We need a two-finger pneumatic soft gripper for the small arms on our tube inspection benches. Our own automation team will build it, about 20 a year including spares, in its own workshop. The parts we lift are polished glass and acrylic tubes, 60 to 90 mm across and clean. They lie in cradles and are picked from above. They crack if pinched and are scrap if scratched. The gripper must hold 50 N, so 5 kg, at rest, over that whole range of diameters.

The arms are weak, so keep the gripper under 60 g with its short air lines. The cradles have 25 mm slots for the fingers, so nothing on a finger may be wider than that. From the top of the gripper to the lowest point a fingertip reaches I can give you 125 mm. The arm's adapter has a round pocket for a 10.5 mm boss, 6 mm deep. One M4 screw comes down through its middle, projects 14 mm from the pocket floor and is tightened to about 300 N. Air arrives at 40 kPa, with a relief valve at 55 kPa, in soft 1/16 inch bore tube. A second tube of the same size goes to a pressure sensor. The valve, sensor and regulator stay off the arm. If the supply fails, the valve shuts and the gripper should keep its hold for a minute.

Whatever touches the tubes will wear, and we want to renew it at the bench without scrapping the rest. Aim for €200 each in materials and bought parts, and keep the tooling down to what we can make and store ourselves.

**Design reasoning**

**1. Hang the tube, don't squeeze it**

The load is 50 N, so 25 N a finger. Air at 40 kPa can bend a soft finger of this size with only about 0.016 N m (worked in 4). At the fingertip, 63 mm from the first slot, that is 0.25 N, so squeezing cannot carry the tube. The fingers must wrap round it and carry it in tension, with a surface that grips in shear.

Plain silicone needs pressure before it grips. I choose a silicone skin with wedges 0.1 mm high, which bend over and cling when dragged. At an assumed 2 N/cm², a skin 21 mm wide gives 0.42 N per millimetre of contact. I expect 42 to 56 mm to lie on, so 18 to 24 N a finger. Friction supplies the rest, because the taut finger presses itself on like a rope round a post. That pressure is low: 35 N / (30 × 21 mm) = 0.06 N/mm² on the smallest tube.

**2. Finger length comes from both ends of the tube range**

- On a 90 mm tube a quarter of the circumference is 71 mm. A 77 mm finger whose root already slopes down 20° gets its tip below the widest line.
- On a 60 mm tube the circumference is 188 mm. Two fingers and the 21 mm between their roots take 176 mm, so the tips just stay apart. On thinner tubes they meet first and less skin touches.

**3. Cloth carries, rubber bends**

If a strip leaves its root at 45° under load, it pulls 25 / sin 45° = 35 N. Silicone alone would have about 52 mm² under a slot, so 0.7 N/mm². At 30 Shore A it would stretch there by more than half. A woven strip, 0.3 mm thick and 12 mm wide, therefore runs inside a 1.9 mm silicone base layer. It carries the load, and because it cannot stretch, the finger curls round it.

**4. Chambers that still press at the tip**

Eleven slots divide the finger into twelve ribs. All but the solid tip hold a chamber. The walls beside the slots are 1 mm thick, against 1.75 mm or more at the flanks, so they swell first and push on their neighbours. I estimate that 38% of a wall touches at 40 kPa: 0.04 N/mm² × 53 mm² × 7.65 mm above the fabric = 16 N mm.

The wedges' drag acts 2.65 mm below the fabric and tries to peel the tip off. Past the last slot that is 6.4 mm × 0.42 N/mm × 2.65 mm = 7 N mm. So the chambers narrow only from 11.5 to 9.5 mm. The last one then gives 13 N mm at most, less what the rubber's stiffness takes.

**5. The cloth is anchored mechanically**

Glue alone would leave the cloth peeling at the finger's root. Its 8 mm tongue instead runs through the foot of the root block, wraps 135° round a 1.5 mm steel pin and is potted. A lip of 0.5 mm radius takes the downward pull, about 15 N, off the silicone seam.

The block is PA12, which is tough at that 1 mm lip and stands the warm cure when the finger is moulded round it. Its 9 × 8 mm neck sees (32 N × 15.7 mm − 15 N × 11 mm) / 96 mm³ = 3.5 MPa.

**6. From block to arm**

Screws straight into a 15 mm block would need nuts above its body, where they cannot go in from below. A separate PETG saddle grips the block's T-head and spreads the two M2 screws to 21 mm, so their nuts sit beside the block. About the saddle's outer edge the load makes 0.61 N m. At a 5 mm lever that is 61 N a screw, or 9 MPa under each head.

The palm is a 5 mm roof with two seats, each 20° below horizontal. The boss carries a captive M4 lock nut, because a thread in plastic would creep. At 300 N its top face sees about 13 MPa.

**7. In the finger, air meets only silicone**

Sending air through passages in a print would rely on the print and its bond being tight. Instead the 3.2 mm tube itself turns inside the block, passes the 3 mm silicone root wall that is moulded round it, and ends in the first chamber. A 2 × 1 mm channel links the rest.

Both fingers are the same unit, one turned half round, so one set of moulds serves both. One port then faces forward and one back, and the tubes are cut to 110 and 150 mm. A barbed cross joins them to the supply and the sensor line. It hangs free on its tubes, which saves a bracket.

**Making twenty a year**

- Palm: PETG filament, printed on its side so that the wings bend along the layers.
- Saddles: PETG filament, printed flat with the T-slot opening upward, so no supports are needed.
- Root blocks: PA12 powder. The passages are open at both ends so that powder can be pushed out.
- Chamber bodies: silicone, moulded between two halves with a loose core for each chamber. They are moulded curved, so nine of the eleven slots fan out to more than 3 mm at the top and their mould blades are stouter.
- Base layers: silicone, moulded round the laser-cut strip, which rests on pins.
- Backings: knit cloth, formed hot over a curved pad and trimmed.
- Skins: silicone, cast on the backing over a wax copy of a lithographic master. The dear master is bought once.
- Bought: four M2 × 10 screws and nuts, one M4 lock nut, two pins, tube, cross and silicone sealant.

**Assembly and service**

1. Bond the nuts into the palm and saddles. Bond the pin into each block and thread its tube.
2. Mould the chamber body round the block's spigot and the tube's end.
3. Thread the cloth tongue over the pin, draw it taut from below and pot it.
4. Bond body and base on a flat plate and trim the tip flush. I expect about 13° of the moulded curl to remain.
5. Bond on the skin with its backing, and seal the tip.
6. Bond each saddle to its block, screw both units under the palm and push the tubes onto the cross.

To renew a skin, cut it free at the tip seal, peel it off with its backing and bond on a new one. The cloth strip lies between that bond and the air.

**Check against the brief**

- 50 N on 60 to 90 mm: missed at cautious friction, and to be tested. I estimate 50 to 58 N with clean silicone's friction of 1.0, but only 43 to 49 N at a cautious 0.7. This is the weakest point. The rating is at rest, on clean tubes. Falling glass can cut someone, so the skins need stronger wedges that hold 100 N even at 0.7, the usual twofold margin for a friction grip. That takes wedges 100 / 43 = 2.3 times as strong, still to be tested, whose drag at the tip, 7.1 N mm × 100 / 43 = 17 N mm, beats even the 16 N mm of the root's 11.5 mm chambers, so the finger and its chambers must both be wider there. The wedges' shape has still to be worked out, and then that width, with the rubber's stiffness counted in.
- Under 60 g: met, 48.7 g with the air tubes, which leaves 11 g for glue, potting and the wider fingertips.
- Fingers within 25 mm: met, 21 mm over the skin. The 27 mm saddles and the air tubes, which leave sideways at the root blocks, are higher than the top of the held tube.
- Height within 125 mm: met. It is 101 mm at the moulded curve and about 109 mm at the lowest point of the tip's sweep, taking the bend as circular.
- Opening for 90 mm: to be tested. I expect about 110 mm between vented tips, and vacuum would open them further.
- No pinching or scratching: only soft silicone touches the tube, at 0.06 N/mm² under the taut fingers. The rigid root blocks lie just 1.5 mm behind it, so the arm must not press down. Its control must cap the downward force at 5 N, which may slow the pick. That is 2.7 N a block. The block's foot is only 11.5 mm wide behind the 21 mm skin, so over a contact that I estimate at 4 mm along the finger it gives 2.7 N / (4 × 11.5 mm) = 0.06 N/mm², about the pressure under the taut fingers. To be tested on the thinnest tubes, and on the 90 mm ones, which touch close to the foot's front edge.
- Air at 40 kPa, relief at 55: to be tested for swelling and life.
- One minute's hold: to be tested, allowing 2 kPa loss in 60 s. Venting drops the load, so the arm's emergency stop must shut the valve and trap the air.
- Adapter: open at the screw. The 10.5 mm boss stands 8 mm clear of the palm, enough for the 6 mm pocket. But the 14 mm screw passes 9 mm of boss and ends flush with the 5 mm nut, so its chamfered tip may not fill the nylon ring. The nut's seat must move up 1 mm. How much of the 300 N is left once the PETG has crept is to be tested. The boss has no key, so the fingers' angle is set before tightening.
- Air lines: met. The cross has four barbs for 1/16 inch bore: two fingers, supply and sensor.
- Renewable surface: to be tested. The skin comes off with its backing, but peeling must not tear the 1 mm of silicone under the cloth strip.
- €200: not costed. The materials and bought parts have to be priced before release. One finger unit for both sides, printed plastics, wax copies and standard hardware serve it.
- Own tooling: missed in one item, the lithographic master, which has to be bought. Will you accept this one purchase?
- Twenty a year: met. That is 40 fingers, so each mould casts less than one a week, renewal skins apart, and silicone cures within a day.

The stronger wedges, the wider fingertips and the higher nut seat are not in the model that follows yet. I will not release it until the skins have held 100 N, the arm's 5 N cap and its emergency stop have been tried, the materials and bought parts have been priced and you have accepted the master.

design.py (build123d, millimetres) builds the pieces and their assembly, and ends with product, the parts list, where each made piece names the folder of its shop programs. Its other words: bodies: what moves as one, the first standing still; joins: how the copies of a body hold; joints: a tree, each at 0 in the pose drawn; flexible: thin and springy; couples: gears, screws, belts and cables; order: each copy with the way it comes from, and how far; show: about six seconds of the product at work; stands: false if it is held, hung or bolted down; mounted: what a wall, door or bench holds; tube: a soft hose that may be pinched shut; flexes: a piece that bends as the hinge; slings: cloth or cord fast to two bodies; part_of: the larger machine; carries: the load of its use; yearly: how many are made in a year; spec: the ratings, loads, sizes and flows of such a product; drives: what moves each axis; tools: tool points with their payload.

FILE: design.py
"""Two-finger pneumatic soft gripper with gecko-like adhesive skins."""

from functools import cache
from math import cos, degrees, radians, sin, tan

from build123d import *


# Both fingers are the same unit, the left one turned half round. A unit's pieces share their origin, the root
# block's lower front edge, with x along the finger and z toward its back.
# "s" is a length along the finger's inner face, "h" a height above that face.

FIT = 0.2  # a side, between printed pieces
LEAD_IN = 0.5
MOUTH_EDGE = 0.3  # the lead-in of small holes

# Palm
SLOPE = 20  # each wing, below the horizontal
WING_L = 20
PALM_T = 5
PALM_W = 27
RIDGE_R = 12
PALM_EDGE = 0.4
BOSS_D = 10.5
BOSS_TOP = 13  # above the apex of the two seats
BOSS_EDGE_R = 1.5
BOSS_FOOT_R = 0.5
MOUNT_HOLE = 4.5  # ISO 273 medium fit for the arm's M4 screw
MOUNT_SHOULDER = 4  # above the apex: the mounting nut pulls up against it
SCREW_X, SCREW_Y = -5, 10.5
SCREW_HOLE = 2.4  # ISO 273 medium fit for M2

# Its layers are moulded with this curve and not in flat trays
# Each is limp alone, and they are bonded on a flat plate: the finished finger keeps only about 13 degrees of the curve.
ROOT_RUN = 12
CURL = 74
CURL_R = 39
TIP_RUN = 15
FULL_CURL = 180

# Chamber body, silicone of 30 Shore A
FINGER_W = 15
FINGER_H = 16.5  # over the ribs' lips
RIB_T = 4.5
RIB_HOLLOW = 0.7
LIP_L = 3  # the root rib's upturned end
SLOTS = 11
FIRST_SLOT = 14
SLOT_W = 1.2
SLOT_FLOOR = 3.6
SLOT_R = 0.5
SLOT_WALL = 1  # the walls that swell
CHAMBER_TOP = 14
CHAMBER_W_ROOT, CHAMBER_W_TIP = 11.5, 9.5  # the moment falls toward the solid tip, but still holds the last ribs on the object when the load would peel them
ROOT_WALL = 3  # closes the first chamber, and grips the tube
CHAMBER_R = 0.5
CHANNEL_W, CHANNEL_H = 2, 1  # links the chambers

# Layers on the inner face
BASE_T = 1.9
FABRIC_T, FABRIC_W, FABRIC_H = 0.3, 12, 1
REST_D, REST_Y = 2, 5.5  # the pockets of the mould's pins, which carry and centre the fabric
TONGUE_W, TONGUE_TAPER = 8, 8  # the fabric's end inside the root block
TONGUE_RISE, TONGUE_BEND_R = 45, 0.6  # up to the keeper pin
BACKING_T, BACKING_W = 0.5, 19
TAIL_BEND_X, TAIL_BEND_R = -9, 2.5
TAIL_H = 12
TAIL_LEAN = 3  # from the upright, toward its block
RUFFLES, RUFFLE_DEPTH = 2, 3
SKIN_T, SKIN_W = 1, 21
SKIN_START = -3
WEDGE_H, WEDGE_FOOT, WEDGE_PITCH = 0.1, 0.04, 0.1  # the gecko wedges, which run across the skin
WEDGE_LEAN = 10  # of their steep face, toward the fingertip: the load drags them the way they lean
TIP_SEAL_T = 0.5

# Root block
BLOCK_L = 10
SEAT_H = 22.5  # up to the palm
BLOCK_EDGE_R = 1
NECK_W, HEAD_W, HEAD_END = 9, 13, -2
HEAD_SUNK = 0.6  # under the saddle's top, so that the saddle alone seats on the palm
SPIGOT_L = 5.5
FOOT_H = 2.5  # the spigot's foot, through which the fabric runs
WAIST_L, WAIST_DEPTH, WAIST_Z = 2.5, 1, 4  # the groove all round that keys the silicone
PORT_X, PORT_Z, PORT_D = -7, 12, 3.8
FEED_SLOPE, FEED_NECK_L = 17, 4  # the tube's way falls toward the chambers, and narrows onto the tube
PIN_X, PIN_Z, PIN_HOLE = -4.5, 3.5, 1.7
PIN_STOP_D = 1  # a drift hole in the shoulder that stops the pin
TUNNEL_H, LIP_R = 0.7, 0.5  # the fabric's way through the foot, and the rounded lip that it pulls over
POCKET_L, POCKET_H, POCKET_R = 7, 6.5, 2  # round the keeper pin, open below

# Saddle
SADDLE_L, SADDLE_H = 10.5, 5.4
LEDGE_T, LEDGE_PLAY = 2.6, 0.4  # epoxy fills the play
NUT_SHOULDER = 3  # between the nuts and the palm

# Bought: screw ISO 4762 M2 x 10
SCREW_D, SCREW_L = 2, 10
SCREW_HEAD_D, SCREW_HEAD_H, SCREW_EDGE = 3.8, 2, 0.2
SOCKET_AF, SOCKET_DEPTH = 1.5, 1.1

# Bought: nut ISO 4032 M2, and nylon-insert nut ISO 10511 M4
NUT_AF, NUT_H = 4, 1.6
MOUNT_D, MOUNT_NUT_AF, MOUNT_NUT_H = 4, 7, 3.2
LOCK_D, LOCK_END_D, LOCK_H = 6.6, 5.6, 1.8

# Bought: dowel pin ISO 2338 1.5 x 12
PIN_D, PIN_L, PIN_EDGE = 1.5, 12, 0.15

# Bought: tube 1/8 x 1/16 inch, and a barbed cross for that bore
TUBE_D, TUBE_BORE = 3.2, 1.6
SLEEVE_D, SLEEVE_END_D, SLEEVE_RUN = 3.7, 3.4, 1  # the tube, stretched over a barb: at the crest, at its end, and past the barb's tip
BARB_GRIP = 0.05
BARB_D, BARB_TIP_D, BARB_L, BARB_BORE = 2.5, 1.5, 3, 1
HUB_D, HUB_L = 2.6, 3
COLLAR_D, COLLAR_T = 3.7, 1
STEM_D, STEM_L = 1.8, 6
CROSS_PLACE = Pos(-68.5, -13, 86.5) * Rot(0, 0, -6) * Rot(0, 24, 0) * Rot(30, 0, 0)
FRONT_WAY = [(1, -21, 74), (-14, -27, 74.5), (-29, -25, 75.5), (-44, -19.5, 78)]
REAR_WAY = [(-15, 27, 72.5), (-36, 37, 70.5), (-62, 31, 67), (-74, 16, 64.5)]

# Ratings: the load in N, the air in N/mm2
HOLD = 50
WORKING_PRESSURE, RELIEF_PRESSURE = 0.04, 0.055
TOUCH = {WORKING_PRESSURE: 0.38, RELIEF_PRESSURE: 0.5}  # the share of a swollen wall that bears on the next

# What follows from these
CURL_L = radians(CURL) * CURL_R
FINGER_L = ROOT_RUN + CURL_L + TIP_RUN
MID_FINGER = CURL / 2  # the heading halfway round the curve
PITCH = RIB_T + SLOT_W
SLOT_AT = [FIRST_SLOT + k * PITCH for k in range(SLOTS)]
ROOT_RIB_L = FIRST_SLOT - SLOT_W / 2
CHAMBER_L = RIB_T - 2 * SLOT_WALL
CHAMBER_AT = [s + PITCH / 2 for s in SLOT_AT[:-1]]
CHAMBER_WS = [CHAMBER_W_ROOT + (CHAMBER_W_TIP - CHAMBER_W_ROOT) * (k + 1) / len(CHAMBER_AT) for k in range(len(CHAMBER_AT))]
PINCH_AT = FINGER_L - REST_D / 4
FIRST_CHAMBER = SPIGOT_L + ROOT_WALL
CHANNEL_TOP = BASE_T + CHANNEL_H
FABRIC_TOP = FABRIC_H + FABRIC_T
EYE_R = PIN_D / 2
RISE_X = PIN_X + (EYE_R + FABRIC_T / 2) / sin(radians(TONGUE_RISE)) + (PIN_Z - FABRIC_H - FABRIC_T / 2) / tan(radians(TONGUE_RISE))
FEED_R = FINGER_W / 2
FEED = Plane(Pos(PORT_X, -FINGER_W / 2, PORT_Z) * Rot(0, FEED_SLOPE, 0))
FEED_END = Plane(FEED.from_local_coords((FEED_R, FEED_R, 0)), z_dir=FEED.x_dir)
NECK_Z = SEAT_H - SADDLE_H - LEDGE_PLAY
HEAD_Z = SEAT_H - SADDLE_H + LEDGE_T
MOUNT_SEAT = Pos(0, 0, MOUNT_SHOULDER) * Rot(0, 0, 90)
SCREW_SPOTS = [(SCREW_X, -SCREW_Y), (SCREW_X, SCREW_Y)]
TAIL_FOOT = Plane(Pos(TAIL_BEND_X, 0, TAIL_BEND_R) * Rot(0, TAIL_LEAN - SLOPE, 0) * Pos(-TAIL_BEND_R, 0, 0))
TAIL_CUT = Plane(TAIL_FOOT.offset(TAIL_H).origin, z_dir=(cos(radians(MID_FINGER)), 0, -sin(radians(MID_FINGER))))

# The apex of the two seats, when the outer edges of the fingertips stand on the floor
TIP_SLOPE = radians(SLOPE + CURL)
APEX_Z = ((WING_L + ROOT_RUN) * sin(radians(SLOPE)) + (SEAT_H + CURL_R) * cos(radians(SLOPE))
          - (CURL_R + FINGER_H) * cos(TIP_SLOPE) + (TIP_RUN + TIP_SEAL_T) * sin(TIP_SLOPE))
SEATS = [Rot(0, 0, turn) * Rot(0, SLOPE, 0) * Pos(WING_L, 0, -SEAT_H) for turn in (0, 180)]
UNITS = [Pos(0, 0, APEX_Z) * seat for seat in SEATS]
PORTS = [unit * Pos(PORT_X, -FINGER_W / 2, PORT_Z) for unit in UNITS]


def station(s):
    """The place s along the inner face, in the side view: x along the finger, y toward its back."""
    turn = min(max(s - ROOT_RUN, 0), CURL_L) / CURL_R
    run = max(s - ROOT_RUN - CURL_L, 0)
    return Pos(min(s, ROOT_RUN) + CURL_R * sin(turn), CURL_R * (cos(turn) - 1)) * Rot(0, 0, -degrees(turn)) * Pos(run, 0)


def spot(s, h):
    return (station(s) * Pos(0, h)).position


def band(low, high, start, end):
    """Side view of a layer that follows the finger between two heights."""
    with BuildSketch() as side:
        with BuildLine():
            for h in (low, high):
                Line(spot(start, h), spot(ROOT_RUN, h))
                RadiusArc(spot(ROOT_RUN, h), spot(ROOT_RUN + CURL_L, h), CURL_R + h)
                Line(spot(ROOT_RUN + CURL_L, h), spot(end, h))
            for s in (start, end):
                Line(spot(s, low), spot(s, high))
        make_face()
    return side.sketch


def rib(length):
    """Side view of one rib. Its top is hollow between two lips."""
    with BuildSketch() as side:
        with BuildLine():
            Polyline((0, FINGER_H), (0, CHANNEL_TOP), (length, CHANNEL_TOP), (length, FINGER_H))
            SagittaArc((0, FINGER_H), (length, FINGER_H), -RIB_HOLLOW)
        make_face()
    return side.sketch


def root_rib():
    top = FINGER_H - RIB_HOLLOW
    with BuildSketch() as side:
        with BuildLine():
            Polyline((ROOT_RIB_L - LIP_L, top), (0, top), (0, CHANNEL_TOP), (ROOT_RIB_L, CHANNEL_TOP), (ROOT_RIB_L, FINGER_H))
            TangentArc((ROOT_RIB_L - LIP_L, top), (ROOT_RIB_L, FINGER_H), tangent=(1, 0))
        make_face()
    return side.sketch


@cache
def finger_outside():
    with BuildPart() as finger:
        with BuildSketch(Plane.XZ) as side:
            add(band(BASE_T, SLOT_FLOOR, 0, FINGER_L))
            add(root_rib())
            with Locations(*[station(s + PITCH / 2) * Pos(-RIB_T / 2, 0) for s in SLOT_AT[:-1]]):
                add(rib(RIB_T))
            with Locations(station(SLOT_AT[-1] + SLOT_W / 2)):
                add(rib(FINGER_L - SLOT_AT[-1] - SLOT_W / 2))
            corners = side.vertices()
            fillet([corners.sort_by_distance(spot(s + way * SLOT_W, SLOT_FLOOR))[0] for s in SLOT_AT for way in (-0.5, 0.5)], SLOT_R)
        extrude(amount=FINGER_W / 2, both=True)
    return finger.part


def chambers(low=0):
    """The root chamber, and one in each rib but the last, from the height low upward."""
    with BuildPart() as rooms:
        with BuildSketch(Plane.XZ), Locations((FIRST_CHAMBER, low)):
            Rectangle(ROOT_RIB_L - SLOT_WALL - FIRST_CHAMBER, CHAMBER_TOP - low, align=Align.MIN)
        extrude(amount=CHAMBER_W_ROOT / 2, both=True)
        for s, width in zip(CHAMBER_AT, CHAMBER_WS):
            with BuildSketch(Plane.XZ), Locations(station(s) * Pos(0, low)):
                RectangleRounded(CHAMBER_L, CHAMBER_TOP - low, CHAMBER_R, align=(Align.CENTER, Align.MIN))
            extrude(amount=width / 2, both=True)
    return rooms.part


def channel():
    """Links the chambers along the base layer."""
    with BuildPart() as way:
        with BuildSketch(Plane.XZ):
            add(band(0, CHANNEL_TOP, FIRST_CHAMBER, CHAMBER_AT[-1]))
        extrude(amount=CHANNEL_W / 2, both=True)
    return way.part


@cache
def spigot():
    """The root block's nose, round which the silicone is cast. It holds the finger's root, and seals nothing."""
    on_foot = (Align.CENTER, Align.MIN)
    with BuildPart() as nose:
        Box(SPIGOT_L, CHAMBER_W_ROOT, FOOT_H, align=(Align.MIN, *on_foot))
        with BuildSketch(Plane.YZ), Locations((0, WAIST_Z)):
            RectangleRounded(CHAMBER_W_ROOT - 2 * WAIST_DEPTH, CHAMBER_TOP - WAIST_DEPTH - WAIST_Z, CHAMBER_R, align=on_foot)
        extrude(amount=WAIST_L)
        with BuildSketch(Plane.YZ.offset(WAIST_L)):
            head = Rectangle(CHAMBER_W_ROOT, CHAMBER_TOP, align=on_foot)
            fillet(head.vertices().group_by(Axis.Y)[-1], CHAMBER_R)
        extrude(amount=SPIGOT_L - WAIST_L)
    return nose.part


def feed_way(d, run=0):
    """A round way from the side port: a quarter turn inside the root block, then straight on toward the chambers."""
    with BuildPart() as way:
        with BuildSketch(Plane(FEED.origin, z_dir=FEED.y_dir)):
            Circle(d / 2)
        revolve(axis=Axis(FEED.from_local_coords((FEED_R, 0, 0)), -FEED.z_dir), revolution_arc=90)
        if run:
            with BuildSketch(FEED_END):
                Circle(d / 2)
            extrude(amount=run)
    return way.part


@cache
def tube_end(reach=FIRST_CHAMBER):
    """The end of a tube, from the port to the first chamber, where it is cut flush."""
    with BuildPart() as end:
        add(feed_way(TUBE_D, FIRST_SLOT))
        add(feed_way(TUBE_BORE, FIRST_SLOT), mode=Mode.SUBTRACT)
        split(bisect_by=Plane.YZ.offset(reach), keep=Keep.BOTTOM)
    return end.part


def make_chamber_body():
    """The actuator: air swells the thin walls beside the slots, and the ribs push each other apart.
    The tube is cast into its root wall, so the air meets nothing but silicone."""
    with BuildPart() as body:
        add(finger_outside())
        add(chambers(), mode=Mode.SUBTRACT)
        add(channel(), mode=Mode.SUBTRACT)
        add(spigot(), mode=Mode.SUBTRACT)
        with BuildSketch(FEED_END.offset(FEED_NECK_L)):
            Circle(TUBE_D / 2)
        extrude(amount=2 * ROOT_WALL, mode=Mode.SUBTRACT)
    return body.part


@cache
def make_fabric_strip():
    """Cannot stretch, so the finger curls round it and the load hangs on it.
    Its tongue runs through the spigot's foot and over the keeper pin, is drawn taut from below and potted"""
    middle, eye = FABRIC_H + FABRIC_T / 2, EYE_R + FABRIC_T / 2
    with BuildPart() as strip:
        with BuildSketch(Plane.XZ):
            add(band(FABRIC_H, FABRIC_TOP, SPIGOT_L, FINGER_L))
        extrude(amount=FABRIC_W / 2, both=True)
        with BuildSketch(), Locations((SPIGOT_L, 0)):
            for side in (1, -1):
                Polygon(*[(0, side * TONGUE_W / 2), (TONGUE_TAPER, side * FABRIC_W / 2), (0, side * FABRIC_W / 2)][::side], align=None)
        extrude(amount=BASE_T, mode=Mode.SUBTRACT)
        with BuildLine(Plane.XZ) as loop:
            wrap = CenterArc((PIN_X, PIN_Z), eye, 90 - TONGUE_RISE, 90 + TONGUE_RISE, mode=Mode.PRIVATE)
            FilletPolyline((SPIGOT_L, middle), (RISE_X, middle), wrap @ 0, radius=TONGUE_BEND_R + FABRIC_T / 2)
            add(wrap)
            Line(wrap @ 1, (PIN_X - eye, 0))
        with BuildSketch(Plane.YZ.offset(SPIGOT_L)), Locations((0, middle)):
            Rectangle(TONGUE_W, FABRIC_T)
        sweep(path=loop.wire())
    return strip.part


def mould_pins(places):
    with BuildPart() as pins:
        with Locations(*[Plane.XZ * station(s) for s in places]), Locations((0, 0, -REST_Y), (0, 0, REST_Y)), Locations(Rot(90, 0, 0)):
            Cylinder(REST_D / 2, 3 * BASE_T)
    return pins.part


@cache
def rests():
    """A pair of pins under each rib carries the fabric's edges in the mould. The pair at the tip reaches through, and pinches its corners."""
    with BuildPart() as pins:
        add(mould_pins(CHAMBER_AT))
        with BuildSketch(Plane.XZ):
            add(band(-BASE_T, FABRIC_TOP, 0, FINGER_L))
        extrude(amount=FINGER_W, both=True, mode=Mode.INTERSECT)
        add(mould_pins([PINCH_AT]))
    return pins.part


@cache
def base_outside():
    with BuildPart() as slab:
        with BuildSketch(Plane.XZ):
            add(band(0, BASE_T, 0, FINGER_L))
        extrude(amount=FINGER_W / 2, both=True)
        add(spigot(), mode=Mode.SUBTRACT)
    return slab.part


def make_base_layer():
    """The silicone coat on both faces of the fabric strip. It closes the chambers, and its notch sets it on the spigot's foot."""
    with BuildPart() as base:
        add(base_outside())
        add(rests(), mode=Mode.SUBTRACT)
        add(make_fabric_strip(), mode=Mode.SUBTRACT)
    return base.part


def ruffle(depth):
    """Section of the backing's tail, seen from above."""
    step = BACKING_W / (2 * RUFFLES)
    crests = [(depth * (k % 2), k * step - BACKING_W / 2) for k in range(2 * RUFFLES + 1)]
    with BuildSketch() as section:
        with BuildLine():
            for shift in (0, BACKING_T):
                for (x0, y0), (x1, y1) in zip(crests, crests[1:]):
                    Bezier((x0 - shift, y0), (x0 - shift, y0 + step / 3), (x1 - shift, y1 - step / 3), (x1 - shift, y1))
            for x, y in (crests[0], crests[-1]):
                Line((x, y), (x - BACKING_T, y))
        make_face()
    return section.sketch


def backing_cloth(end):
    """The backing before its tail, half as long again, is trimmed."""
    with BuildPart() as cloth:
        with BuildSketch(Plane.XZ):
            add(band(-BACKING_T, 0, TAIL_BEND_X, end))
        extrude(amount=BACKING_W / 2, both=True)
        revolve(cloth.faces().sort_by(Axis.X)[0], Axis((TAIL_BEND_X, 0, TAIL_BEND_R), (0, 1, 0)), 90 - SLOPE + TAIL_LEAN)
        for share in (0, 1.5):
            with BuildSketch(TAIL_FOOT.offset(share * TAIL_H)):
                add(ruffle(share * RUFFLE_DEPTH))
        loft(ruled=True)
    return cloth.part


def make_skin_backing():
    """Black knit that carries the skin, and gives as the finger curls. It is bonded under the root block, and its spare end stands up in ruffles."""
    with BuildPart() as backing:
        add(backing_cloth(FINGER_L))
        split(bisect_by=TAIL_CUT)
    return backing.part


def make_adhesive_skin():
    """The gripping film, cast onto the backing. Shear lays its wedges over, and they cling until the shear is gone."""
    face = WEDGE_H - SKIN_T - BACKING_T
    wedge = [(0, 0), (WEDGE_FOOT + WEDGE_H * tan(radians(WEDGE_LEAN)), WEDGE_H), (WEDGE_FOOT, 0)]
    feet = [SKIN_START + k * WEDGE_PITCH for k in range(int((FINGER_L - SKIN_START) / WEDGE_PITCH))]
    with BuildPart() as skin:
        with BuildSketch(Plane.XZ.offset(SKIN_W / 2)):
            with BuildLine():
                Polyline(spot(ROOT_RUN, -BACKING_T), spot(SKIN_START, -BACKING_T),
                         *[spot(s + along, face - out) for s in feet for along, out in wedge],
                         spot(FINGER_L, face), spot(FINGER_L, -BACKING_T), spot(ROOT_RUN + CURL_L, -BACKING_T))
                RadiusArc(spot(ROOT_RUN, -BACKING_T), spot(ROOT_RUN + CURL_L, -BACKING_T), CURL_R - BACKING_T)
            make_face()
        extrude(amount=SKIN_W, dir=(0, 1, 0))
    return skin.part


def make_tip_seal():
    """Sealant over the trimmed tip: it fills the notches at the fabric's corners, closes the weave and ties the layers' ends. It holds no air"""
    with BuildPart() as seal:
        add(mould_pins([PINCH_AT]))
        add(base_outside(), mode=Mode.INTERSECT)
        add(make_fabric_strip(), mode=Mode.SUBTRACT)
        for width, low, high in ((FINGER_W, 0, FINGER_H), (SKIN_W, -BACKING_T - SKIN_T, 0)):
            with BuildSketch(Plane.XZ), Locations(station(FINGER_L) * Pos(0, low)):
                Rectangle(TIP_SEAL_T, high - low, align=Align.MIN)
            extrude(amount=width / 2, both=True)
    return seal.part


def t_head(play, top):
    """Section of the root block's neck and head, seen along the finger."""
    with BuildSketch() as section:
        for width, foot in ((NECK_W, NECK_Z), (HEAD_W, HEAD_Z)):
            with Locations((0, foot)):
                Rectangle(width + 2 * play, top - foot, align=(Align.CENTER, Align.MIN))
    return section.sketch


@cache
def make_root_block():
    """Holds the finger's root, anchors its fabric, and guides the tube from the side port to the chambers."""
    side = Plane.XZ.offset(FINGER_W / 2)
    with BuildPart() as block:
        Box(BLOCK_L, FINGER_W, NECK_Z, align=(Align.MAX, Align.CENTER, Align.MIN))
        fillet(block.edges().filter_by(Axis.Y).group_by(Axis.Z)[0].sort_by(Axis.X)[0], BLOCK_EDGE_R)
        add(spigot())
        # T-head for the saddle
        with BuildSketch(Plane.YZ.offset(-BLOCK_L)):
            add(t_head(0, SEAT_H - HEAD_SUNK))
        extrude(amount=BLOCK_L + HEAD_END)
        # The tube's way from the port. It narrows onto the tube, and so shuts out the poured silicone
        add(feed_way(PORT_D), mode=Mode.SUBTRACT)
        with Locations(FEED_END):
            Cone(PORT_D / 2, TUBE_D / 2, FEED_NECK_L, align=(Align.CENTER, Align.CENTER, Align.MIN), mode=Mode.SUBTRACT)
        with BuildSketch(FEED_END.offset(FEED_NECK_L)):
            Circle(TUBE_D / 2)
        extrude(amount=ROOT_WALL, mode=Mode.SUBTRACT)
        # Pocket and tunnel for the fabric's tongue. The lip under the tunnel takes the fabric's downward pull off the finger's seam
        with BuildSketch(Plane.XZ) as pocket:
            with Locations((PIN_X, 0)):
                RectangleRounded(POCKET_L, 2 * POCKET_H, POCKET_R)
            with Locations((PIN_X, FABRIC_H)):
                Rectangle(SPIGOT_L - PIN_X, TUNNEL_H, align=Align.MIN)
            with Locations((SPIGOT_L, 0)):
                Rectangle(ROOT_WALL, FOOT_H, align=Align.MIN)
            corners = pocket.vertices()
            fillet([corners.sort_by_distance(p)[0] for p in ((SPIGOT_L, FABRIC_H), (PIN_X + POCKET_L / 2, FABRIC_H + TUNNEL_H))], LIP_R)
        extrude(amount=TONGUE_W / 2 + FIT, both=True, mode=Mode.SUBTRACT)
        # Hole for the keeper pin, ISO 2338, with a shoulder at its far end
        with Locations(side), Locations((PIN_X, PIN_Z)):
            CounterBoreHole(PIN_STOP_D / 2, PIN_HOLE / 2, (FINGER_W + PIN_L) / 2)
        chamfer(block.faces().filter_by(Axis.Y).edges().filter_by(GeomType.CIRCLE).filter_by(lambda rim: rim.is_closed and abs(rim.center().Y) == FINGER_W / 2), MOUTH_EDGE)
    return block.part


def nut_pocket(af, depth):
    """Room for a captive nut, from its shoulder downward, with a lead-in."""
    with BuildPart() as pocket:
        with BuildSketch():
            RegularPolygon((af + FIT) / 2, 6, major_radius=False)
        extrude(amount=MOUTH_EDGE - depth)
        extrude(pocket.faces().sort_by(Axis.Z)[0], amount=3 * MOUTH_EDGE, taper=-30)
    return pocket.part


def make_saddle():
    """A fork that reaches under the root block's head and is bonded there. It is screwed flat under the palm."""
    with BuildPart() as saddle:
        with Locations((0, 0, SEAT_H)):
            Box(SADDLE_L, PALM_W, SADDLE_H, align=(Align.MAX, Align.CENTER, Align.MAX))
        # T-slot with a lead-in
        with BuildSketch(Plane.YZ.offset(HEAD_END + FIT)):
            add(t_head(FIT, SEAT_H))
        extrude(amount=-SADDLE_L, mode=Mode.SUBTRACT)
        chamfer(saddle.edges().filter_by(Axis.Z).group_by(Axis.X)[0].filter_by_position(Axis.Y, -SCREW_Y, SCREW_Y), LEAD_IN)
        # Screw holes, and nut pockets from below
        with Locations(Plane.XY.offset(SEAT_H)), Locations(*SCREW_SPOTS):
            Hole(SCREW_HOLE / 2)
        chamfer(saddle.edges().filter_by(GeomType.CIRCLE).group_by(Axis.Z)[-1], MOUTH_EDGE)
        with Locations(Plane.XY.offset(SEAT_H - NUT_SHOULDER)), Locations(*SCREW_SPOTS):
            add(nut_pocket(NUT_AF, SADDLE_H - NUT_SHOULDER), mode=Mode.SUBTRACT)
    return saddle.part


def make_palm():
    """A roof with one seat under each wing. Its origin is the apex of the seats."""
    seat_end = (SEATS[0] * Pos(0, 0, SEAT_H)).position
    roof_end = (SEATS[0] * Pos(0, 0, SEAT_H + PALM_T)).position
    with BuildPart() as palm:
        with BuildSketch(Plane.XZ) as roof:
            with BuildLine():
                Polyline((0, 0), (seat_end.X, seat_end.Z), (roof_end.X, roof_end.Z), (0, PALM_T / cos(radians(SLOPE))))
                mirror(about=Plane.YZ)
            make_face()
            corners = roof.vertices().sort_by(Axis.X)
            fillet(corners[2:4], RIDGE_R)
            fillet([corners[0], corners[-1]], 2 * PALM_EDGE)
        extrude(amount=PALM_W / 2, both=True)
        chamfer(palm.faces().filter_by(Axis.Y).edges(), PALM_EDGE)
        # Boss
        with BuildSketch(Plane.XY.offset(BOSS_TOP)):
            Circle(BOSS_D / 2)
        extrude(amount=-BOSS_TOP)
        fillet(palm.edges(Select.NEW), BOSS_FOOT_R)
        fillet(palm.edges().group_by(Axis.Z)[-1], BOSS_EDGE_R)
        with Locations((0, 0, BOSS_TOP)):
            CounterSinkHole(MOUNT_HOLE / 2, MOUNT_HOLE / 2 + MOUTH_EDGE, counter_sink_angle=90)
        # Pocket of the mounting nut
        with Locations(MOUNT_SEAT):
            add(nut_pocket(MOUNT_NUT_AF, MOUNT_SHOULDER + 2 * LEAD_IN), mode=Mode.SUBTRACT)
        for seat in SEATS:
            with Locations(seat * Pos(0, 0, SEAT_H + PALM_T)), Locations(*SCREW_SPOTS):
                Hole(SCREW_HOLE / 2, 2 * PALM_T)
    return palm.part


def make_screw():
    with BuildPart() as screw:
        Cylinder(SCREW_HEAD_D / 2, SCREW_HEAD_H, align=(Align.CENTER, Align.CENTER, Align.MIN))
        Cylinder(SCREW_D / 2, SCREW_L, align=(Align.CENTER, Align.CENTER, Align.MAX))
        rims = screw.edges().filter_by(GeomType.CIRCLE).sort_by(Axis.Z)
        chamfer([rims[0], rims[-1]], SCREW_EDGE)
        with BuildSketch(Plane.XY.offset(SCREW_HEAD_H)):
            RegularPolygon(SOCKET_AF / 2, 6, major_radius=False)
        extrude(amount=-SOCKET_DEPTH, mode=Mode.SUBTRACT)
    return screw.part


def hex_nut(thread_d, af, height):
    with BuildPart() as nut:
        Cylinder(af / 2 / cos(radians(30)), height, align=(Align.CENTER, Align.CENTER, Align.MIN))
        chamfer(nut.edges().filter_by(GeomType.CIRCLE), af / 15)
        with BuildSketch():
            RegularPolygon(af / 2, 6, major_radius=False)
        extrude(amount=height, mode=Mode.INTERSECT)
        Hole(thread_d / 2)
    return nut.part


def make_nut():
    return hex_nut(SCREW_D, NUT_AF, NUT_H)


def make_mounting_nut():
    with BuildPart() as nut:
        add(hex_nut(MOUNT_D, MOUNT_NUT_AF, MOUNT_NUT_H))
        with Locations((0, 0, MOUNT_NUT_H)):
            Cone(LOCK_D / 2, LOCK_END_D / 2, LOCK_H, align=(Align.CENTER, Align.CENTER, Align.MIN))
        Hole(MOUNT_D / 2)
    return nut.part


def make_keeper_pin():
    with BuildPart() as pin:
        Cylinder(PIN_D / 2, PIN_L, align=(Align.CENTER, Align.CENTER, Align.MIN))
        chamfer(pin.edges().filter_by(GeomType.CIRCLE), PIN_EDGE)
    return pin.part


def barb():
    """A stem with one barb for 1/16 inch tube, standing on its shoulder."""
    crest = STEM_L - BARB_L
    with BuildPart() as stem:
        with BuildSketch(Plane.XZ):
            Polygon((0, 0), (STEM_D / 2, 0), (STEM_D / 2, crest), (BARB_D / 2, crest), (BARB_TIP_D / 2, STEM_L), (0, STEM_L), align=None)
        revolve(axis=Axis.Z)
    return stem.part


def make_cross_fitting():
    """Four barbs: two for the fingers, one for the supply, one for the pressure sensor's line."""
    with BuildPart() as cross:
        with Locations(Rot(0, 0, 0), Rot(0, 90, 0)):
            Cylinder(HUB_D / 2, 2 * HUB_L)
        with Locations(*[Rot(0, turn, 0) * Pos(0, 0, HUB_L) for turn in (0, 90, 180, 270)]):
            add(barb())
        with Locations((0, 0, HUB_L - COLLAR_T / 2), (0, 0, COLLAR_T / 2 - HUB_L)):
            Cylinder(COLLAR_D / 2, COLLAR_T)
        with Locations(Rot(0, 0, 0), Rot(0, 90, 0)):
            Cylinder(BARB_BORE / 2, 2 * (HUB_L + STEM_L), mode=Mode.SUBTRACT)
    return cross.part


def sleeve():
    """The end of a tube, as it sits stretched over a barb."""
    crest, end = STEM_L - BARB_L, STEM_L + SLEEVE_RUN
    with BuildPart() as cuff:
        with BuildSketch(Plane.XZ):
            with BuildLine():
                Polyline((SLEEVE_END_D / 2, 0), (STEM_D / 2 - BARB_GRIP, 0), (STEM_D / 2 - BARB_GRIP, crest), (BARB_D / 2 - BARB_GRIP, crest),
                         (TUBE_BORE / 2, STEM_L - BARB_L / 5), (TUBE_BORE / 2, end), (TUBE_D / 2, end))
                ThreePointArc((TUBE_D / 2, end), (SLEEVE_D / 2, crest), (SLEEVE_END_D / 2, 0))
            make_face()
        revolve(axis=Axis.Z)
    return cuff.part


def tube(n, way, arm):
    """A tube from finger n's first chamber, out of its port, the origin, and through the points of its way to one arm of the cross."""
    origin, outward = PORTS[n - 1].position, -Plane(PORTS[n - 1]).y_dir
    shoulder = Plane(Pos(-origin) * CROSS_PLACE * arm).offset(HUB_L)
    end = shoulder.offset(STEM_L + SLEEVE_RUN)
    with BuildPart() as hose:
        with BuildLine() as path:
            Spline((0, 0, 0), *[Vector(p) - origin for p in way], end.origin, tangents=(outward, -end.z_dir), tangent_scalars=(1, 1))
        with BuildSketch(Plane((0, 0, 0), z_dir=outward)):
            Circle(TUBE_D / 2)
            Circle(TUBE_BORE / 2, mode=Mode.SUBTRACT)
        sweep(path=path.wire())
        with Locations(Pos(-origin) * UNITS[n - 1]):
            add(tube_end())
        with Locations(shoulder):
            add(sleeve())
    return hose.part


def make_front_tube():
    return tube(1, FRONT_WAY, Rot(0, 90, 0))


def make_rear_tube():
    return tube(2, REAR_WAY, Rot(0, 180, 0))


if __name__ == "__main__":
    saddle, block, body, base = make_saddle(), make_root_block(), make_chamber_body(), make_base_layer()
    fabric, backing, skin, seal = make_fabric_strip(), make_skin_backing(), make_adhesive_skin(), make_tip_seal()
    screw, nut, pin = make_screw(), make_nut(), make_keeper_pin()
    assembly = Compound(children=[
        Pos(0, 0, APEX_Z) * make_palm(),  # Palm-1
        Pos(0, 0, APEX_Z) * MOUNT_SEAT * Rot(180, 0, 0) * make_mounting_nut(),  # Mounting nut-1
        *[unit * saddle for unit in UNITS],  # Saddle
        *[unit * block for unit in UNITS],  # Root block
        *[unit * body for unit in UNITS],  # Finger chamber body
        *[unit * base for unit in UNITS],  # Finger base layer
        *[unit * fabric for unit in UNITS],  # Fabric strip
        *[unit * backing for unit in UNITS],  # Skin backing
        *[unit * skin for unit in UNITS],  # Adhesive skin
        *[unit * seal for unit in UNITS],  # Tip seal
        *[unit * Pos(PIN_X, PIN_L / 2, PIN_Z) * Rot(90, 0, 0) * pin for unit in UNITS],  # Keeper pin
        *[unit * Pos(x, y, SEAT_H - NUT_SHOULDER - NUT_H) * nut for unit in UNITS for x, y in SCREW_SPOTS],  # Saddle nut
        *[unit * Pos(x, y, SEAT_H + PALM_T) * screw for unit in UNITS for x, y in SCREW_SPOTS],  # Palm screw, nylon patch
        Pos(PORTS[0].position) * make_front_tube(),  # Front tube-1
        Pos(PORTS[1].position) * make_rear_tube(),  # Rear tube-1
        CROSS_PLACE * make_cross_fitting(),  # Cross fitting-1
    ])


def on_finger(n, s, h):
    """A point of finger n in the product's frame."""
    p = spot(s, h)
    return list((UNITS[n - 1] * Pos(p.X, 0, p.Y)).position)


def finger_way(n, x, y, z):
    """A move in finger n's own directions."""
    return list((UNITS[n - 1] * Pos(x, y, z)).position - UNITS[n - 1].position)


def on_cross(x, z):
    return (CROSS_PLACE * Pos(x, 0, z)).position


def torque(pressure):
    wall = CHAMBER_W_ROOT * (CHAMBER_TOP - BASE_T)
    return round(pressure * TOUCH[pressure] * wall * ((CHAMBER_TOP + SLOT_FLOOR) / 2 - FABRIC_H - FABRIC_T / 2) / 1000, 3)


def finger_steps(n):
    """Builds finger unit n and screws it under the palm.
    The tongue is threaded and potted first, with the base hanging free and the pocket in full view.
    Then the base is laid on a flat plate and the body pressed down onto its glue; so held, the body is 2 longer, and its solid tip is trimmed flush.
    The skin goes on while the finger is still held straight, from the tip backward."""
    up, down = finger_way(n, 0, 0, 1), finger_way(n, 0, 0, -1)
    return [
        {"group": f"base {n}", "steps": [{"put": [f"Fabric strip-{n}"]}, {"put": [f"Finger base layer-{n}"], "in_place": "poured"}]},
        {"group": f"skin {n}", "steps": [{"put": [f"Skin backing-{n}"]}, {"put": [f"Adhesive skin-{n}"], "in_place": "poured"}]},
        {"group": f"saddle {n}", "steps": [{"put": [f"Saddle-{n}"]}, {"put": [f"Saddle nut-{2 * n - k}" for k in (1, 0)], "from": down, "travel": 10}]},
        {"group": f"finger {n}", "steps": [
            {"put": [f"Root block-{n}"]},
            {"put": [f"Keeper pin-{n}"], "from": finger_way(n, 0, -1, 0), "travel": 20},
            {"put": [TUBES[n]], "in_place": "threaded"},
            {"put": [f"Finger chamber body-{n}"], "in_place": "poured"},
            {"put": [f"@base {n}"], "in_place": "threaded"},
            {"put": [f"@skin {n}"], "from": down, "travel": 80},
            {"put": [f"Tip seal-{n}"], "in_place": "poured"},
            {"put": [f"@saddle {n}"], "path": [finger_way(n, SADDLE_L, 0, 0), finger_way(n, 0, 0, 20)]}]},
        {"put": [f"@finger {n}"], "from": finger_way(n, 1, 0, 0), "travel": 40},
        {"put": [f"Palm screw, nylon patch-{2 * n - k}" for k in (1, 0)], "from": up, "travel": 15},
    ]


FINGERS = {1: "right", 2: "left"}
TUBES = {1: "Front tube-1", 2: "Rear tube-1"}
LAMINATE = ["Finger base layer", "Fabric strip", "Skin backing", "Adhesive skin"]  # two cloths and their silicone coats
BEND_CENTRE = SLOT_AT[3]
BLUE = "#0f35b5 plastic"
MOUTH = HUB_L + STEM_L - BARB_BORE / 2
AIR = {"of": "air", "bar": 10 * WORKING_PRESSURE, "in": list(on_cross(-MOUTH, 0)), "bore": 0.8}

product = {
    "name": "Two-finger pneumatic soft gripper with gecko adhesive skins",
    "yearly": 20,
    "pieces": {
        "Palm": {"folder": "palm", "material": "PETG", "finish": "black plastic"},
        "Saddle": {"folder": "saddle", "material": "PETG", "finish": "black plastic"},
        "Root block": {"folder": "root_block", "material": "PA12", "finish": "#3f3f3c plastic"},
        "Finger chamber body": {"folder": "chamber_body", "material": "silicone", "finish": BLUE, "flexible": True},
        "Finger base layer": {"folder": "base_layer", "material": "silicone", "finish": BLUE},
        "Fabric strip": {"folder": "fabric_strip", "material": "fabric", "finish": "white fabric"},
        "Skin backing": {"folder": "skin_backing", "material": "fabric", "finish": "black fabric"},
        "Adhesive skin": {"folder": "adhesive_skin", "material": "silicone", "finish": "#86b4dc plastic"},
        "Tip seal": {"bought": "RTV silicone sealant, blue", "material": "silicone", "finish": BLUE, "grams": 0.17},
        "Keeper pin": {"bought": "ISO2338 1.5x12", "finish": "blackened steel"},
        "Mounting nut": {"bought": "ISO10511 M4", "finish": "stainless steel"},
        "Saddle nut": {"bought": "ISO4032 M2", "finish": "stainless steel"},
        "Palm screw, nylon patch": {"bought": "ISO4762 M2x10", "finish": "stainless steel"},  # no liquid lock, which cracks PETG
        "Front tube": {"bought": "platinum-cured silicone air tube 3.2 x 1.6, cut to 110", "material": "silicone", "finish": "clear", "tube": TUBE_D, "grams": 0.75},
        "Rear tube": {"bought": "platinum-cured silicone air tube 3.2 x 1.6, cut to 150", "material": "silicone", "finish": "clear", "tube": TUBE_D, "grams": 1.05},
        "Cross fitting": {"bought": "barbed cross fitting for 1/16 inch tube, nylon", "material": "PA6", "finish": "black plastic", "grams": 0.12},
    },
    "bodies": {
        "palm": ["Palm-1"],
        **{f"{side} finger": [f"{piece}-{n}" for piece in ("Finger chamber body", *LAMINATE)] for n, side in FINGERS.items()},
        **{f"{side} fingertip": [f"Tip seal-{n}"] for n, side in FINGERS.items()},
    },
    # The load goes from the skin through backing and base layer into the fabric strip, over the spigot's lip to the keeper pin,
    # and by the block's head, the saddle and two screws into the palm. Each nut bears on a shoulder; glue only keeps it in its pocket.
    # The glue is RTV silicone adhesive on silicone and under the backing, and epoxy elsewhere. Bond lines and potting are not drawn
    # A worn skin is cut free of the tip seal and peeled off with its backing, and a new one bonded on; the fabric strip lies between that bond and the air.
    "joins": [
        *[[f"{a}-{n}", f"{b}-{n}", how] for n in FINGERS for a, b, how in (
            ("Finger chamber body", "Root block", "overmould"),
            ("Finger base layer", "Fabric strip", "overmould"),
            ("Adhesive skin", "Skin backing", "overmould"),
            ("Finger base layer", "Finger chamber body", "glue"),
            ("Skin backing", "Finger base layer", "glue"),
            ("Skin backing", "Root block", "glue"),
            ("Tip seal", "Finger chamber body", "glue"),
            ("Tip seal", "Finger base layer", "glue"),
            ("Tip seal", "Adhesive skin", "glue"),
            ("Keeper pin", "Root block", "glue"),
            ("Fabric strip", "Root block", "glue"),
            ("Saddle", "Root block", "glue"))],
        *[[f"Saddle nut-{2 * n - k}", f"Saddle-{n}", "glue"] for n in FINGERS for k in (1, 0)],
        ["Mounting nut-1", "Palm-1", "glue"],
        *[[f"Finger chamber body-{n}", TUBES[n], "overmould"] for n in FINGERS],
        # The tubes are stretched over the cross's barbs
        *[[TUBES[n], "Cross fitting-1", "press"] for n in FINGERS],
    ],
    "joints": [
        {"name": f"{side} {name}", "type": "hinge", "on": "palm", "moves": f"{side} {body}", "at": on_finger(n, BEND_CENTRE, FABRIC_H),
         "axis": finger_way(n, 0, 1, 0), "range": [-CURL, FULL_CURL - CURL], "flexes": f"Finger chamber body-{n}"}
        for n, side in FINGERS.items() for name, body in (("ribs", "finger"), ("curl", "fingertip"))],
    "couples": [{"follows": f"{side} ribs", "drive": f"{side} curl", "ratio": 1, "between": [f"Fabric strip-{n}", f"Tip seal-{n}"]} for n, side in FINGERS.items()],
    "slings": [[f"{piece}-{n}", "palm", f"{side} fingertip"] for n, side in FINGERS.items() for piece in LAMINATE],
    # The gripper has no electrics. One air line, 40 kPa with a relief at 55, feeds both fingers through the cross.
    # Regulator, valve, vacuum ejector and pressure sensor stand apart; their two lines end at the cross's bare barbs. A shut valve holds the grasp.
    # The valve sets the speed. Vented, the fingers hang at about -22 degrees, with 110 between the tips.
    # Vacuum of 40 kPa spreads them to -60 degrees and 150, and a wide object then presses them straight.
    "drives": [{"joint": f"{side} curl", "by": [f"Root block-{n}", f"Finger chamber body-{n}"],
                "rated": torque(WORKING_PRESSURE), "peak": torque(RELIEF_PRESSURE), "speed": 110} for n, side in FINGERS.items()],
    # The tool point is the middle of the grasp. The air lays the skins on and keeps their ends down; the payload hangs in shear on their wedges,
    # and each strip's own pull presses it on, like a rope on a capstan.
    # The payload is the most that it holds at rest, on a clean, smooth cylinder of 60 to 90. Thinner ones meet less skin, and bear less.
    "tools": [{"on": "Palm-1", "at": [0, 0, 25], "payload_kg": HOLD / 10}],
    "carries": [{"on": ["Adhesive skin-1", "Adhesive skin-2"], "newtons": HOLD}],
    "order": [
        {"put": ["Palm-1"]},
        {"put": ["Mounting nut-1"], "from": [0, 0, -1], "travel": 15},
        *finger_steps(1),
        *finger_steps(2),
        {"put": ["Cross fitting-1"], "from": list(on_cross(-1, 1) - on_cross(0, 0)), "travel": 20},
    ],
    "show": [{"move": {"right curl": curl, "left curl": curl}, "seconds": seconds} for curl, seconds in ((-25, 1.2), (66, 2.2), (66, 1), (0, 1.6))],
    "stands": False,
    "mounted": ["Palm-1"],
    "part_of": "robot arm",
    "spec": {
        "grams": 48.7,
        # The boss is the pilot in the arm's adapter. One M4 screw comes down through both, so the fingers are set to their angle
        "mates": [["Mounting nut-1", "M4"]],
        "loads": [
            *[{"in": f"Finger chamber body-{n}", "bar": 10 * RELIEF_PRESSURE} for n in FINGERS],
            # Each fabric strip pulls over the spigot's lip at 45 degrees
            *[{"on": f"Root block-{n}", "newtons": round(HOLD / 2 / sin(radians(45))), "way": [side, 0, -1], "at": on_finger(n, SPIGOT_L - LIP_R, FABRIC_H)} for n, side in ((1, 1), (2, -1))],
        ],
        "flows": [
            *[{**AIR, "out": on_finger(n, CHAMBER_AT[-1], CHAMBER_TOP / 2)} for n in FINGERS],
            {**AIR, "out": list(on_cross(0, MOUTH))},
        ],
    },
}
